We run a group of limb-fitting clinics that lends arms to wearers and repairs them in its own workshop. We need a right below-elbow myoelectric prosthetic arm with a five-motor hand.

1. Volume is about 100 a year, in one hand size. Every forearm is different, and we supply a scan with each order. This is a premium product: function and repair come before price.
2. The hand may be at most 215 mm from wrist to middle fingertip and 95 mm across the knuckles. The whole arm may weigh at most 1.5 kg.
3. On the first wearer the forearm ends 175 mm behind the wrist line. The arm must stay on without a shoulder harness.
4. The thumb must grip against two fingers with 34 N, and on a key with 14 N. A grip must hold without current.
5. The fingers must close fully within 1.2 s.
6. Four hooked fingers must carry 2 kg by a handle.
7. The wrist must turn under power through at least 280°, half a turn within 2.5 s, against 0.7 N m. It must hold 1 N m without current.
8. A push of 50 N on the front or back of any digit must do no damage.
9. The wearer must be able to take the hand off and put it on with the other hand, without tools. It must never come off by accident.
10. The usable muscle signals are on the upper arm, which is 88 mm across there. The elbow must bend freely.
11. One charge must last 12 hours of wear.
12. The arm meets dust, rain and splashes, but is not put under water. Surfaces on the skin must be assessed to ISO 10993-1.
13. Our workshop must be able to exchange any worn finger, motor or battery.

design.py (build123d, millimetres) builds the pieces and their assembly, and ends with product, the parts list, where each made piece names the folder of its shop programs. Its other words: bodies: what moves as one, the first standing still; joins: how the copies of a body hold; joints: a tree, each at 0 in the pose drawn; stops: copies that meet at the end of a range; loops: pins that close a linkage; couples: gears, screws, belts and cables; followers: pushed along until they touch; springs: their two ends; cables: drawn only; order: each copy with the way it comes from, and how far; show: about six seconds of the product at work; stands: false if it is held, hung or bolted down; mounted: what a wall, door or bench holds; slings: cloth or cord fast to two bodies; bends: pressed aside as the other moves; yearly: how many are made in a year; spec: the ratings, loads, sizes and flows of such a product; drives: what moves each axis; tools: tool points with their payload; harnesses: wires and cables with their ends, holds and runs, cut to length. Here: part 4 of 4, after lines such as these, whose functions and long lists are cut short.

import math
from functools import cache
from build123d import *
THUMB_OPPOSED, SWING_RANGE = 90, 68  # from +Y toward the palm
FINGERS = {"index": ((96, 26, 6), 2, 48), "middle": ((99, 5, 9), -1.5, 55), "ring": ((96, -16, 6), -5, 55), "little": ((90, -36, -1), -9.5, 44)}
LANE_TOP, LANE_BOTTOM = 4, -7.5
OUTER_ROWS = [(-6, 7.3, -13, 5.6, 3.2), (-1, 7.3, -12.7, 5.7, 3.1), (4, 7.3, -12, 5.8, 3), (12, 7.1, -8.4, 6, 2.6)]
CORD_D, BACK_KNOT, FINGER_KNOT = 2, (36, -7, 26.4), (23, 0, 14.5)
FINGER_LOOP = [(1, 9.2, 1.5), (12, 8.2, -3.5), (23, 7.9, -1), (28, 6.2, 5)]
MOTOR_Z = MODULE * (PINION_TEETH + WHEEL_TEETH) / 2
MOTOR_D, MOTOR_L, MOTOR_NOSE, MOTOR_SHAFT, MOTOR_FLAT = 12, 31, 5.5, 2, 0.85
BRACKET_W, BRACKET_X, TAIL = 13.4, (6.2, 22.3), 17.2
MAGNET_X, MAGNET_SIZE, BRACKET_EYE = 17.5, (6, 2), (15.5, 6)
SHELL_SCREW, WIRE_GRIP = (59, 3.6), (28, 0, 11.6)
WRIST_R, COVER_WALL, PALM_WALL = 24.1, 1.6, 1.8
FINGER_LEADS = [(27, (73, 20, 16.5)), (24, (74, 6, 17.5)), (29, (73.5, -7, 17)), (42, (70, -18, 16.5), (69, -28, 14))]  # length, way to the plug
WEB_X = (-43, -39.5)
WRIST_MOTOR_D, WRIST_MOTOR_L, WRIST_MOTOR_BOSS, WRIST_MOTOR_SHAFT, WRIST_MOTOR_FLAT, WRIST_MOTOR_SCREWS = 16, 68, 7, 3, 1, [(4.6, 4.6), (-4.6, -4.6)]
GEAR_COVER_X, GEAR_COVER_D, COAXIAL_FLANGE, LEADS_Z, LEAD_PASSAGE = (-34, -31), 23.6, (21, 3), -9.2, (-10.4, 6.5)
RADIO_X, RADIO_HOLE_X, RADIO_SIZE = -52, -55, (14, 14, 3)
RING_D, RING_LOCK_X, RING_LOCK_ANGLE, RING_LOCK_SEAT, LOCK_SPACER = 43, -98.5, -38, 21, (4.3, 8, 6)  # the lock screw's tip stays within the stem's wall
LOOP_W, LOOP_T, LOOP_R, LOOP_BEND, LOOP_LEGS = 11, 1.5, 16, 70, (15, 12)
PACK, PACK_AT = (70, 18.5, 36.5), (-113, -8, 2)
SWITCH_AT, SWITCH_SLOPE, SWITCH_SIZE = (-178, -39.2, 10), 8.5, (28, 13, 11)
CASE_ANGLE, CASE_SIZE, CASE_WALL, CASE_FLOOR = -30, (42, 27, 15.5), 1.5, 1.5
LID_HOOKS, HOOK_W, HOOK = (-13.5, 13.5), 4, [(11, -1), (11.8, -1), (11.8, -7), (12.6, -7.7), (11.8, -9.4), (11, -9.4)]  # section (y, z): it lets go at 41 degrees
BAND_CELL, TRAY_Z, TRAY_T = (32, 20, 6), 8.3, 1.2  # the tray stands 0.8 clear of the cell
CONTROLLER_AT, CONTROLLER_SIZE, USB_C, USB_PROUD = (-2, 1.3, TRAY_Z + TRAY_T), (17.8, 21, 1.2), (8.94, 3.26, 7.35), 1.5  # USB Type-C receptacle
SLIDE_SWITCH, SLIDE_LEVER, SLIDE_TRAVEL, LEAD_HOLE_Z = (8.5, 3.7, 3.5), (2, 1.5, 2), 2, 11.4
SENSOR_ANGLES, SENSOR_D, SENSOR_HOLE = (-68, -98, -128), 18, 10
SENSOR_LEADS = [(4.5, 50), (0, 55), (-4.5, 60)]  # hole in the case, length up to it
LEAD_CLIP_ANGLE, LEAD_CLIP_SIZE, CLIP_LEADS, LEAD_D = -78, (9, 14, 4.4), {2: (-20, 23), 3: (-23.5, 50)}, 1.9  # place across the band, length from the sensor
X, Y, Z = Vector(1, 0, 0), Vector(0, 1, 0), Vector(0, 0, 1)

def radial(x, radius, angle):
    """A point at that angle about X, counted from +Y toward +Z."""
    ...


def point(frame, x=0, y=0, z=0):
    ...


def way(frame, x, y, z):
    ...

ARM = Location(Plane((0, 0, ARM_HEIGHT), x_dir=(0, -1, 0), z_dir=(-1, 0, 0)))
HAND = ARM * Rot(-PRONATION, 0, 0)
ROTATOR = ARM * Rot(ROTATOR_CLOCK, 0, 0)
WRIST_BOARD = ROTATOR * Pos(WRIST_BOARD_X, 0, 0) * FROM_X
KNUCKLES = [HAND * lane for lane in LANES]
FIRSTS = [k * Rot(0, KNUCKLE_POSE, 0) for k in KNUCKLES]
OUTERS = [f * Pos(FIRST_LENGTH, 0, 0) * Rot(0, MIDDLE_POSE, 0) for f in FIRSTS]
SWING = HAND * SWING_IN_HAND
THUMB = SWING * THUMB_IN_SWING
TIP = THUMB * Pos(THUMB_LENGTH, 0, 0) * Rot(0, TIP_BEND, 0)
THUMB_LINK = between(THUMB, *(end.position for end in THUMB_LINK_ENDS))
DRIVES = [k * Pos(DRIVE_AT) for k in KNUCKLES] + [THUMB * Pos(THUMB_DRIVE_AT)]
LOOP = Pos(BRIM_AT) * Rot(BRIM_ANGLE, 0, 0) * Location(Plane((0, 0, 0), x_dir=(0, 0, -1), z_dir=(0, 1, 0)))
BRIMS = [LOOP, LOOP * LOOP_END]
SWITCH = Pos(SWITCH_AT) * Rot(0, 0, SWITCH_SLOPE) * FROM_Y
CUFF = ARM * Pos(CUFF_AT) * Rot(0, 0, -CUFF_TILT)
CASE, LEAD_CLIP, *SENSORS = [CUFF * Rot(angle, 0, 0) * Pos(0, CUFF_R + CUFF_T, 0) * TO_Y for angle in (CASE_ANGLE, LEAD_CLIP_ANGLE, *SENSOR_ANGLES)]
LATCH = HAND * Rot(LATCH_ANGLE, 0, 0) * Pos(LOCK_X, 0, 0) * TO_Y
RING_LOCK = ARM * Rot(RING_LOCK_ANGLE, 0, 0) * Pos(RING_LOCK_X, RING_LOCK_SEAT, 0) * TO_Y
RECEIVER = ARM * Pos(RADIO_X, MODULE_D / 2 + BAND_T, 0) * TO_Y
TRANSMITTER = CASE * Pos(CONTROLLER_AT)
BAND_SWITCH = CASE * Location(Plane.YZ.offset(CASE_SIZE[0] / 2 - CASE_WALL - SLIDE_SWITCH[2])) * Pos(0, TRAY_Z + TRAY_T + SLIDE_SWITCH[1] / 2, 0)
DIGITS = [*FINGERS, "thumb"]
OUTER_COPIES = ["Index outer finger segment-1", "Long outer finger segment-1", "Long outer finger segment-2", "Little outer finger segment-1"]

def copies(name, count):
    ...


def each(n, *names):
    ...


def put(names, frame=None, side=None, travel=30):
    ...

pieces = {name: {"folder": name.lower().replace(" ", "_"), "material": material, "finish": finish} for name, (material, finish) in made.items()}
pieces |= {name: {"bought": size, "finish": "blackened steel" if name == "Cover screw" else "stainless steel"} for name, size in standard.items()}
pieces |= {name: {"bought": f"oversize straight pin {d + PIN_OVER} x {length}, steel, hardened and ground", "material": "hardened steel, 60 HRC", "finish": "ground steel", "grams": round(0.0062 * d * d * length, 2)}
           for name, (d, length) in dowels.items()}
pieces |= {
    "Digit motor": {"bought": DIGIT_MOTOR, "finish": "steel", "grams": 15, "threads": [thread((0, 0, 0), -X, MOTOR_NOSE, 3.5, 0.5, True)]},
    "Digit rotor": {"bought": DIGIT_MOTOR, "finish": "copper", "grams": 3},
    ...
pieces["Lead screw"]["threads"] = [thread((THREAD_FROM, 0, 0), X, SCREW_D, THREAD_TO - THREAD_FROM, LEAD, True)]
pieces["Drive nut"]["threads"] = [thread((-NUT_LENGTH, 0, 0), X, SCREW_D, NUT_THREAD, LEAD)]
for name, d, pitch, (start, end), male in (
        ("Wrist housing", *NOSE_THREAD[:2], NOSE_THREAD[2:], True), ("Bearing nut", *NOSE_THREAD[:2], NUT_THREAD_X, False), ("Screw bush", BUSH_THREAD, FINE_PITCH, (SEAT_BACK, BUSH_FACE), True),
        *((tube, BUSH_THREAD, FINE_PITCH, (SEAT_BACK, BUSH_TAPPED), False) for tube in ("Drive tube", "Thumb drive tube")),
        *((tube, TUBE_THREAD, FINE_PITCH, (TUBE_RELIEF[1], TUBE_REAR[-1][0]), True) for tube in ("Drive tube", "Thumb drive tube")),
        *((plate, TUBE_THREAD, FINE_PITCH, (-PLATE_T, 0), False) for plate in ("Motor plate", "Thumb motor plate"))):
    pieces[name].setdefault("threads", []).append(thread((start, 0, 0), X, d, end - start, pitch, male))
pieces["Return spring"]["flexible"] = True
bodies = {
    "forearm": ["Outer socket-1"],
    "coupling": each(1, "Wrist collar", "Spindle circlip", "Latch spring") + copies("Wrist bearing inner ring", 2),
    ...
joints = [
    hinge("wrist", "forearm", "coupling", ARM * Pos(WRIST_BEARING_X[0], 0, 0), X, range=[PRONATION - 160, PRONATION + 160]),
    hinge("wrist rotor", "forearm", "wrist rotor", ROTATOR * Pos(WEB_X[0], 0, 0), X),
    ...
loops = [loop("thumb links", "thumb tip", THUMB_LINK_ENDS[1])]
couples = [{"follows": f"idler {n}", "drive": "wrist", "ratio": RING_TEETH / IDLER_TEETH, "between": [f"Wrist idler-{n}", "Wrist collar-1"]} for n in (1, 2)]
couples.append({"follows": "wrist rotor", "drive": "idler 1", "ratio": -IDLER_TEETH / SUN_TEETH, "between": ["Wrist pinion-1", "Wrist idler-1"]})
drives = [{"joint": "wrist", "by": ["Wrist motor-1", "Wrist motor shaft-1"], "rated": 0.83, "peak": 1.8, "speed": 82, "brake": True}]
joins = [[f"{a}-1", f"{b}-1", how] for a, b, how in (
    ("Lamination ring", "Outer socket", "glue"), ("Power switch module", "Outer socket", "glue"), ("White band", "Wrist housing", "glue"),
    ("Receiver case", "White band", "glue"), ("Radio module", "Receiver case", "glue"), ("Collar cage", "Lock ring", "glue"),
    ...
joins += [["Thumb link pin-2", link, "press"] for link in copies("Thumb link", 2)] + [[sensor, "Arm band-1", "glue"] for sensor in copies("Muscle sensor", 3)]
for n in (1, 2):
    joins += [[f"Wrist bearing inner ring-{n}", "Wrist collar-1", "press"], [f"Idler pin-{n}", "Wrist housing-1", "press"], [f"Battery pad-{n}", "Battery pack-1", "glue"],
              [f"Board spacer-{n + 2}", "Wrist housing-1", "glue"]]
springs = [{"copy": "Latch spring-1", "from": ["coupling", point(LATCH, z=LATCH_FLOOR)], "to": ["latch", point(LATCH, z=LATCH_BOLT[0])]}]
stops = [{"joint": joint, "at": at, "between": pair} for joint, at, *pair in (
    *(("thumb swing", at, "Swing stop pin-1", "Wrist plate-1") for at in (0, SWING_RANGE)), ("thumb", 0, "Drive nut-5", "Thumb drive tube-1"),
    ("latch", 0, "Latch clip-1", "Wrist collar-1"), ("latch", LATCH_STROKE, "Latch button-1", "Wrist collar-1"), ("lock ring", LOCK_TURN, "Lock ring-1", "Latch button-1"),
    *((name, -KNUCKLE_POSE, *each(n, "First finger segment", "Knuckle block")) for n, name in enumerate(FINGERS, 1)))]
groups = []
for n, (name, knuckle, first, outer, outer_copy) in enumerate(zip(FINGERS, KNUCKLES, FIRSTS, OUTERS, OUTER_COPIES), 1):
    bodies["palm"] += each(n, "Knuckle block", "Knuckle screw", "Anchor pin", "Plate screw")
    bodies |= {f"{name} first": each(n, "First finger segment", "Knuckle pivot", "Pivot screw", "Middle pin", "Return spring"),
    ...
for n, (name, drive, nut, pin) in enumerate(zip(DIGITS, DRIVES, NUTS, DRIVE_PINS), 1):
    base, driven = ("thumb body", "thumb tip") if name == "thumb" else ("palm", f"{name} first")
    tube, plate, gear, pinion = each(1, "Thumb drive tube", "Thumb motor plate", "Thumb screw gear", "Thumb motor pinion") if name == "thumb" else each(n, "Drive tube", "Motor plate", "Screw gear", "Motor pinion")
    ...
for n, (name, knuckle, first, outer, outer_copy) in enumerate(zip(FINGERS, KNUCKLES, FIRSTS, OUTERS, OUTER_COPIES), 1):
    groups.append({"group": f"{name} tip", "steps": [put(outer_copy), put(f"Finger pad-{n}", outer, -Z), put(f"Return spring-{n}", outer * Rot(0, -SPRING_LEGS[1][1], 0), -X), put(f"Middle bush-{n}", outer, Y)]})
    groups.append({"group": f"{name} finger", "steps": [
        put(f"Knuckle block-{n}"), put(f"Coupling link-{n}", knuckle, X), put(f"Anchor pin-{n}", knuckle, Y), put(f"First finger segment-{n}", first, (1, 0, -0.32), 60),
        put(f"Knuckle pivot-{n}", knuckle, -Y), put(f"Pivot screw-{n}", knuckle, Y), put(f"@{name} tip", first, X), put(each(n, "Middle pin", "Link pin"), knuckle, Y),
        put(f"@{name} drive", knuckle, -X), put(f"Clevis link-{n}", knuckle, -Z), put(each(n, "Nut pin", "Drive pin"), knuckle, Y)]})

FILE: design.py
groups += [
    {"group": "bracket", "steps": [put("Thumb bracket-1"), put("Thumb link pin-1", SWING, Y), put(each(1, "Ball plunger body", "Ball plunger ball"), SWING, -X), put("Swing stop pin-1", SWING, -X), put("Swing magnet-1", SWING, -Z)]},
    {"group": "thumb works", "steps": [put("@thumb drive"), put("Clevis link-5", THUMB, -Z), put("Nut pin-5", THUMB, Y), put("Thumb tip-1", TIP, Z), put("Thumb pad-1", TIP, -Z), put("Drive pin-5", THUMB, Y)]},
    {"group": "thumb side", "steps": [put("Thumb inner shell-1"), put("Thumb link-2", THUMB_LINK, -X, 90)]},
    {"group": "thumb", "steps": [
        put("Thumb outer shell-1"), put("Thumb link-1", THUMB_LINK, -X, 90), put("@thumb works", THUMB, Y), put("@bracket", THUMB, Y), put("@thumb side", THUMB, Y), put("Thumb shell screw-1", THUMB, Y),
        put(each(1, "Thumb base pivot", "Thumb pivot"), THUMB, Y), put("Thumb link pin-2", THUMB, Y), put(["Pivot screw-5", "Pivot screw-6"], THUMB, -Y)]},
    {"group": "plate", "steps": [put("Wrist plate-1"), put("Detent plate-1", HAND, X)]},
    {"group": "hand", "steps": [
        put("Chassis-1"), put(each(1, "Swing shaft", "Foot dowel"), HAND, -X),  # pressed while an anvil can stand behind the lug
        *[step for n, name in enumerate(FINGERS, 1) for step in (put(f"@{name} finger", HAND, -Z, 60), put(each(n, "Knuckle screw", "Plate screw"), HAND, Z))],
        put("Palm shell-1", HAND, -Z), put(copies("Palm shell screw", 2), HAND, -Z),
        put("@thumb", HAND, -X, 40), put("@plate", HAND, -X), put(copies("Foot screw", 3), HAND, -X), put("Coaxial socket-1", HAND, -X),
        put("Hand board-1", HAND, Z), put(copies("Hand board screw", 2), HAND, Z), put("Palm gaiter-1", HAND, -X, 90), put("Thumb bellows-1", THUMB, X, 150), put("Thumb sleeve-1", THUMB, X, 130),  # the three rubber pieces are stretched on by hand
        put("Back cover-1", HAND, Z, 40), put("Program button-1", HAND, Z), put(copies("Cover screw", 2), HAND, Z)]},
    {"group": "spindle", "steps": [
        put("Wrist collar-1"), put("Lock ring-1", ARM, -X, 45), put("Latch spring-1", LATCH, Z), put("Latch button-1", LATCH, Z), put("Latch clip-1", ARM, X),
        put("Collar cage-1", ARM, X), put("Bearing nut-1", ARM, -X),
        put(each(1, "Wrist bearing inner ring", "Wrist bearing outer ring"), ARM, -X), put("Bearing spacer-1", ARM, -X), put(each(2, "Wrist bearing inner ring", "Wrist bearing outer ring"), ARM, -X),
        put("Spindle circlip-1", ARM, -X)]},
    {"group": "wrist", "steps": [
        put("Wrist housing-1"), put(copies("Idler pin", 2), ARM, X), put("White band-1", ARM, -X, 50), put("Receiver case-1", ARM, Y), put("Radio module-1", ARM, X),
        put(each(1, "Wrist motor", "Wrist motor shaft"), ARM, -X, 50), put(copies("Wrist motor screw", 2), ARM, X), put("Wrist pinion-1", ARM, X), put(copies("Wrist idler", 2), ARM, X),
        put("Gear cover-1", ARM, X), put("Coaxial plug-1", ARM, X), put("Plug retainer-1", ARM, X), put(copies("Gear cover screw", 2), ARM, X),
        put(copies("Board spacer", 4), ARM, -X, 40), put("Wrist board-1", ARM, -X, 70), put(copies("Wrist board screw", 2), ARM, -X, 40),
        put("@spindle", ARM, X, 45), put("Wrist stem-1", ARM, -X, 45), put(copies("Tie screw", 3), ARM, -X, 50)]},
    {"group": "battery", "steps": [put("Battery pack-1"), put("Battery pad-1", ARM, -Y), put("Battery pad-2", ARM, Y)]}]

order = groups + [
    put("Outer socket-1"), put("Lamination ring-1", ARM, X), put("@battery", ARM, -X, 200), put("Power switch module-1", ARM * SWITCH, Z),
    put("@wrist", ARM, X), put("Lock screw spacer-1", RING_LOCK, Z), put("Wrist lock screw-1", RING_LOCK, Z), put("Inner socket-1", ARM, -X, 140),
    put("Strap loop-1", ARM * LOOP * Rot(0, LOOP_BEND / 2, 0), Z), *[put(f"Brim post-{n}", ARM * brim, Z) for n, brim in enumerate(BRIMS, 1)],
    *[put(f"Brim screw-{n}", ARM * brim, -Z, 12) for n, brim in enumerate(BRIMS, 1)], put("Under shell-1", ARM, -Y, 40), put(copies("Under shell screw", 2), ARM, -Y),
    put("@hand", ARM, X),
    put("Arm band-1", CUFF, -X), *[put(f"Muscle sensor-{n}", place, Z) for n, place in enumerate(SENSORS, 1)], put("Lead clip-1", LEAD_CLIP, Z),
    put("Transmitter case-1", CASE, Z), put("Band cell-1", CASE, Z), put("Controller tray-1", CASE, Z),
    *[{"put": names, "path": [way(CASE, *side) * 2.2, way(CASE, *Z) * 20]} for names, side in ((["Band controller-1"], -Y), (each(1, "Band switch body", "Band switch lever"), -X))],
    put("Transmitter lid-1", CASE, Z)]


# ---------------------------------------------------------------- wiring
# +7V4: pack (2.2 Ah) > power switch, which cuts all drives > wrist board J1 (10 A), 5 A slow fuse > J2 > slip ring > hand board J6, with two 3 A contacts a pole.
# All six motors at their ratings draw 3.3 A. The hand's controller reads each bridge's current and keeps their sum under 5.5 A: three digits at full squeeze.
# It cuts a stalled digit after 0.3 s, whose screw then holds; if it hangs, its watchdog resets it and the bridges' pull-downs stop all motors.
# +3V3: a 250 mA regulator on each board, for controller, encoders, Hall sensor and radio. The band has its own switch and 300 mAh cell, for 15 h at 20 mA, charged by USB.
# Digit motors (0.55 A, limited to 1.8) and their encoders: bridges U1 to U5 and 2 A plugs J1 to J5 of the hand board. Each finds its zero at low current, with the nut's head on its stop.
# Rotator: U2 and J3 of the wrist board; Q2 lifts its brake (0.1 A) while it runs, and the 0.5 A fuse F2 guards the brake's 1 A contacts and thin wires.
# Muscle sensors > band controller > wrist radio > wrist board J4 > OPEN and CLOSE, through the slip ring. Pull-downs on the hand board stop the digits when a signal is lost.

DIGIT_PLUG, SUPPLY_PLUG = {"amps": 2, "mm2": 0.09}, {"amps": 3, "mm2": 0.22}  # Hirose DF52 on AWG28, Molex Pico-Lock on AWG24


def leads(copy, frame, at, out, row=Y, by="lead", pitch=0.9):
    return {"on": copy, "by": by, "at": point(frame, *at), "out": way(frame, *out), "row": way(frame, *row), "pitch": pitch}


def led(frame, *spots):
    return [point(frame, *spot) for spot in spots]


def pin_to_pin(first, second, *wires):
    return [[net, f"{first}.{pin}", f"{second}.{pin}", size, amps] for pin, (net, size, amps) in enumerate(wires, 1)]


def motor_wires(name, amps=0.55):
    nets = (f"{name.upper()}_M1", f"{name.upper()}_M2", "+3V3", f"{name.upper()}_A", f"{name.upper()}_B", "GND")
    return pin_to_pin("motor", "plug", *((net, f"AWG{28 if k < 2 else 30} {colour} PTFE", amps if k < 2 else 0.01) for k, (net, colour) in enumerate(zip(nets, ("red", "white", "blue", "green", "yellow", "black")))))


def ring_wires():
    return pin_to_pin("ring", "plug", ("OPEN", "AWG28 white PTFE", 0.01), ("CLOSE", "AWG28 grey PTFE", 0.01), *2 * [("GND", "AWG24 black PTFE", 1.4)], *2 * [("+7V4", "AWG24 red PTFE", 1.4)])


def power_wires(first, second, plus):
    return pin_to_pin(first, second, (plus, "AWG20 red PTFE", 3.3), ("GND", "AWG20 black PTFE", 3.3))


harnesses = [{"name": f"{name.capitalize()} motor lead", "after": "Hand board screw-2",
              "ends": {"motor": leads(f"Digit motor-{n}", drive, (MOTOR_L, 0, MOTOR_Z), X), "plug": {"board": "Hand board-1", "ref": f"J{n}", **DIGIT_PLUG, "keyed": "the four plugs are alike: each lead is marked with its finger"}},
              "runs": [["motor", length, point(knuckle, -22, 0, LANE_TOP + 1), *led(HAND, *way_up), "plug"]], "wires": motor_wires(name)}
             for n, (name, drive, knuckle, (length, *way_up)) in enumerate(zip(FINGERS, DRIVES, KNUCKLES, FINGER_LEADS), 1)]
harnesses += [
    {"name": "Thumb motor lead", "after": "@thumb works",
     "ends": {"motor": leads("Digit motor-5", DRIVES[4], (MOTOR_L, 0, MOTOR_Z), X, pitch=0.72), "plug": {"board": "Hand board-1", "ref": "J5", **DIGIT_PLUG, "after": "Hand board screw-2", "keyed": "the only one at the rear edge"}},
     "holds": {"shell": {"by": "Thumb outer shell-1", "at": point(THUMB, *WIRE_GRIP), "along": way(THUMB, *X)},
               "bracket": {"tie": "Thumb bracket-1", "at": point(SWING, BRACKET_EYE[0] + 2, -BRACKET_W / 2 - 1.2, BRACKET_EYE[1]), "along": way(SWING, *Z), "after": "Pivot screw-6"}},
     "runs": [["motor", 37, *led(THUMB, (53, 0, 8.5), (46, 0, 11.6)), "shell", 70, point(THUMB, 8, 0, 13), *led(SWING, (6, 0, 36), (7, -6, 26), (14, -8.5, 16)), "bracket", 55, *led(HAND, (18, 24.5, -1), (17.5, 19, 9.5), (17.5, 9, 13.5)), "plug"]],
     "wires": motor_wires("thumb")},
    {"name": "Hand supply", "after": "Hand board screw-2",
     "ends": {"ring": leads("Coaxial socket-1", HAND, (5, -1.8, 1.4), X, (0, -0.6, -0.8), pitch=1.05), "plug": {"board": "Hand board-1", "ref": "J6", **SUPPLY_PLUG}},
     "runs": [["ring", 30, *led(HAND, (13, -3.5, 3), (17, -4.4, 12)), "plug"]], "wires": ring_wires()},
    {"name": "Slip ring lead", "after": "Wrist board screw-2",
     "ends": {"ring": leads("Coaxial plug-1", ROTATOR, (GEAR_COVER_X[1], 0, LEADS_Z), -X, pitch=1.05), "plug": {"board": "Wrist board-1", "ref": "J2", "fitted_in_place": True}},
     "runs": [["ring", 55, *led(WRIST_BOARD, (-10.2, 0, -4), (-10.2, 0, 6), (-10.5, 2, 17), (-9.5, 9, 20)), "plug"]], "wires": ring_wires()},
    {"name": "Wrist motor lead", "after": "Wrist board screw-2",
     "ends": {"motor": leads("Wrist motor-1", ROTATOR, (WEB_X[0] - WRIST_MOTOR_L + 17, 0, WRIST_MOTOR_D / 2), (1, 0, 0.6), pitch=0.8), "plug": {"board": "Wrist board-1", "ref": "J3"}},
     "runs": [["motor", 45, *led(WRIST_BOARD, (10.5, 0, 36), (12, -3, 18)), "plug"]],
     "wires": motor_wires("wrist", 0.4) + [[net, f"motor.{pin}", f"plug.{pin}", f"AWG30 {colour} PTFE", 0.1] for pin, net, colour in ((7, "BRAKE_FEED", "orange"), (8, "BRAKE", "brown"))]},
    {"name": "Radio lead", "after": "Wrist board screw-2",
     "ends": {"radio": leads("Radio module-1", RECEIVER, (RADIO_HOLE_X - RADIO_X, 0, 1), -Z), "plug": {"board": "Wrist board-1", "ref": "J4"}},
     "runs": [["radio", 38, *led(WRIST_BOARD, (-5, 19.5, 12), (2, 15, 18), (8, 13, 14)), "plug"]],
     "wires": pin_to_pin("radio", "plug", *((net, f"AWG30 {colour} PTFE", 0.02) for net, colour in (("+3V3", "red"), ("GND", "black"), ("RADIO_TX", "green"), ("RADIO_RX", "white"))))},
    {"name": "Battery lead", "after": "Power switch module-1",
     "ends": {"pack": leads("Battery pack-1", ARM * Pos(PACK_AT), (-PACK[0], -5, -2), -X, Z, pitch=2), "switch": leads("Power switch module-1", ARM * SWITCH, (-SWITCH_SIZE[0] / 2, -3.3, -7.4), -X, Z, by="Nano-Fit 2")},
     "runs": [["pack", 55, *led(ARM, (-194, -21, -2), (-207, -29, -3), (-211, -35, 2)), "switch"]], "wires": power_wires("pack", "switch", "PACK")},
    {"name": "Wrist supply", "after": "Wrist board screw-2",
     "ends": {"switch": leads("Power switch module-1", ARM * SWITCH, (-SWITCH_SIZE[0] / 2, 3.3, -7.4), -X, Z, by="Micro-Fit 2") | {"after": "Wrist lock screw-1"}, "plug": {"board": "Wrist board-1", "ref": "J1"}},
     "holds": {"motor": {"by": "tape", "on": "Wrist motor-1", "at": point(ARM, *radial(RING_LOCK_X, WRIST_MOTOR_D / 2 + 1.4, RING_LOCK_ANGLE + 75)), "along": way(ARM, *X)},  # clear of the lock screw
               "pack": {"by": "tape", "on": "Battery pack-1", "at": point(ARM * Pos(PACK_AT), 6 - PACK[0], 0, PACK[2] / 2 + 1.3), "along": way(ARM, *X), "after": "Wrist lock screw-1"}},
     "runs": [["plug", 55, *led(WRIST_BOARD, (-4, -11, 26), (-10.5, -1, 33), (-5, 9, 40)), "motor", 95, *led(ARM, (-112, 7.5, 6), (-135, 7.5, 11), (-162, 1, 24)),
               "pack", 60, *led(ARM, (-195, -19, 24), (-210, -31, 22)), "switch"]],
     "wires": power_wires("switch", "plug", "VBAT")},
    {"name": "Band cell lead", "after": "Band switch body-1",
     "ends": {"cell": leads("Band cell-1", CASE, (LID_HOOKS[1], -7.5, CASE_FLOOR + BAND_CELL[2]), Z, X, pitch=1.2),
              "switch": leads("Band switch body-1", BAND_SWITCH, (1.25, 0.2, -2.7), (-1, 0.5, -1), X, by="solder", pitch=2.5),
              "radio": leads("Band controller-1", TRANSMITTER, (7.4, -8.8, CONTROLLER_SIZE[2]), (1, 0, 1), by="solder", pitch=2)},
     "holds": {"fork": {"at": point(CASE, 9.5, -6.5, 13), "along": way(CASE, *X)}},
     "runs": [["cell", 8, "fork", 4, "radio"], ["fork", 9, "switch"]],
     "wires": [["CELL", "cell.1", "switch.1", "AWG30 red PTFE", 0.1], ["BAND_ON", "switch.2", "radio.1", "AWG30 orange PTFE", 0.1], ["BAND_GND", "cell.2", "radio.2", "AWG30 black PTFE", 0.1]]}]
for n, (place, (y, length)) in enumerate(zip(SENSORS, SENSOR_LEADS), 1):
    holds, clipped = {"case": {"by": "glue", "on": "Transmitter case-1", "at": point(CASE, (CASE_WALL - CASE_SIZE[0]) / 2, y, LEAD_HOLE_Z), "along": way(CASE, *X)}}, []
    if n in CLIP_LEADS:
        x, reach = CLIP_LEADS[n]
        holds["clip"], clipped = {"by": "Lead clip-1", "at": point(LEAD_CLIP, x, 0, LEAD_CLIP_SIZE[2] / 2), "along": way(LEAD_CLIP, *Y)}, [reach, "clip"]
    harnesses.append({"name": f"Sensor lead {n}", "after": "Band controller-1", "holds": holds,
                      "ends": {"sensor": leads(f"Muscle sensor-{n}", place, (-SENSOR_D / 2, 0, 2.5), -X, pitch=0.7),
                               "radio": leads("Band controller-1", TRANSMITTER, (-CONTROLLER_SIZE[0] / 2, y - CONTROLLER_AT[1], 0.9), -X, by="solder", pitch=1.2)},
                      "runs": [{"cover": "sleeve", "via": ["sensor", *clipped, length, point(CASE, -26 - 2 * n, y + 8, 7), "case"]}, ["case", 9, "radio"]],
                      "wires": pin_to_pin("sensor", "radio", *((net, f"AWG32 {colour} PTFE", 0.001) for net, colour in (("BAND_3V3", "red"), (f"MUSCLE{n}", "white"), ("BAND_GND", "black"))))})


def cord(*spots, d=CORD_D):
    """Yellow elastic cord through (body, point)."""
    return {"d": d, "finish": "#d6c12e rubber",
            "through": [[body, at, (spots[min(k + 1, len(spots) - 1)][1] - spots[max(k - 1, 0)][1]).normalized()] for k, (body, at) in enumerate(spots)]}


# The cord: a loop round the wrist, a loop round the ring finger, and a strand between their knots
back_knot, finger_knot = ("palm", point(HAND, *BACK_KNOT)), ("ring first", point(FIRSTS[2], *FINGER_KNOT))
wrist_loop = [(18, -0.5, 25.8), (6, 7, 24.4), *(radial(2, WRIST_R + CORD_D / 2 + 0.1, 50 - 35 * k) for k in range(9)), (6, -10, 23.4), (18, -8.5, 25)]
finger_sides = [[("ring first", point(FIRSTS[2], 35, side * 5.5, 9.5)), *(("ring outer", point(OUTERS[2], x, side * y, z)) for x, y, z in FINGER_LOOP)] for side in (1, -1)]
cables = [cord(back_knot, *(("palm", at) for at in led(HAND, *wrist_loop)), back_knot), cord(back_knot, ("palm", point(HAND, 87, -15, 23.6)), finger_knot),
          cord(finger_knot, *finger_sides[0], ("ring outer", point(OUTERS[2], 29, 0, 8)), *finger_sides[1][::-1], finger_knot)]
cables += [cord(*((body, at + way(HAND, *X) * x) for x in (-2, 2)), d=2 * CORD_D) for body, at in (back_knot, finger_knot)]

FIST = {name: 66 for name in FINGERS}
OPEN = {name: 0 for name in DIGITS}

product = {
    "name": "Myoelectric prosthetic arm with five-motor hand",
    "yearly": 100,
    "pieces": pieces, "bodies": bodies, "joins": joins, "joints": joints, "loops": loops, "couples": couples, "drives": drives, "springs": springs,
    "followers": [{"joint": "detent", "between": ["Ball plunger ball-1", "Detent plate-1"], "toward": -1}],
    "stops": stops,
    "slings": [["Thumb bellows-1", "palm", "thumb body"]],  # a rubber boot: its foot is bonded to the palm gaiter, and its cuff to the thumb sleeve
    "bends": [["Thumb sleeve-1", "Palm gaiter-1"], ["Palm gaiter-1", "Thumb outer shell-1"]] + [["Thumb bellows-1", inside] for inside in ("Thumb bracket-1", "Thumb link pin-1", *copies("Thumb link", 2), "Thumb screw gear-1")],  # the gear can wear the fold that it meets: still to be kept apart
    "tools": [{"on": copy, "at": point(outer, OUTER_ROWS[-1][0], 0, OUTER_ROWS[-1][2]), "payload_kg": 0.5} for copy, outer in zip(OUTER_COPIES, OUTERS)],  # 2 kg on a handle
    "order": order, "harnesses": harnesses, "cables": cables,
    "show": [
        {"move": {"index": 31, "middle": 31.5, "ring": 66, "little": 66, "thumb": 19}, "seconds": 0.9},  # tripod grip
        {"move": {"wrist": 110}, "seconds": 1.5},
        {"move": OPEN, "seconds": 0.9},
        {"move": {"thumb swing": SWING_RANGE}, "seconds": 0.6},  # by the wearer's other hand
        {"move": FIST | {"thumb": 32}, "seconds": 0.9},  # key grip
        {"move": {"wrist": -55}, "seconds": 2.1},
        {"move": OPEN | {"wrist": 0}, "seconds": 0.9},
        {"move": {"thumb swing": 0}, "seconds": 0.5}],
    "stands": False,
    "mounted": ["Inner socket-1", "Arm band-1"],  # both are worn
    "spec": {"grams": 1330, "volts": 7.4, "watts": 24,
             "loads": [{"on": "Thumb pad-1", "newtons": 34, "way": way(TIP, *Z)}] + [{"on": f"Finger pad-{n}", "newtons": 17, "way": way(OUTERS[n - 1], *Z)} for n in (1, 2)]},
}
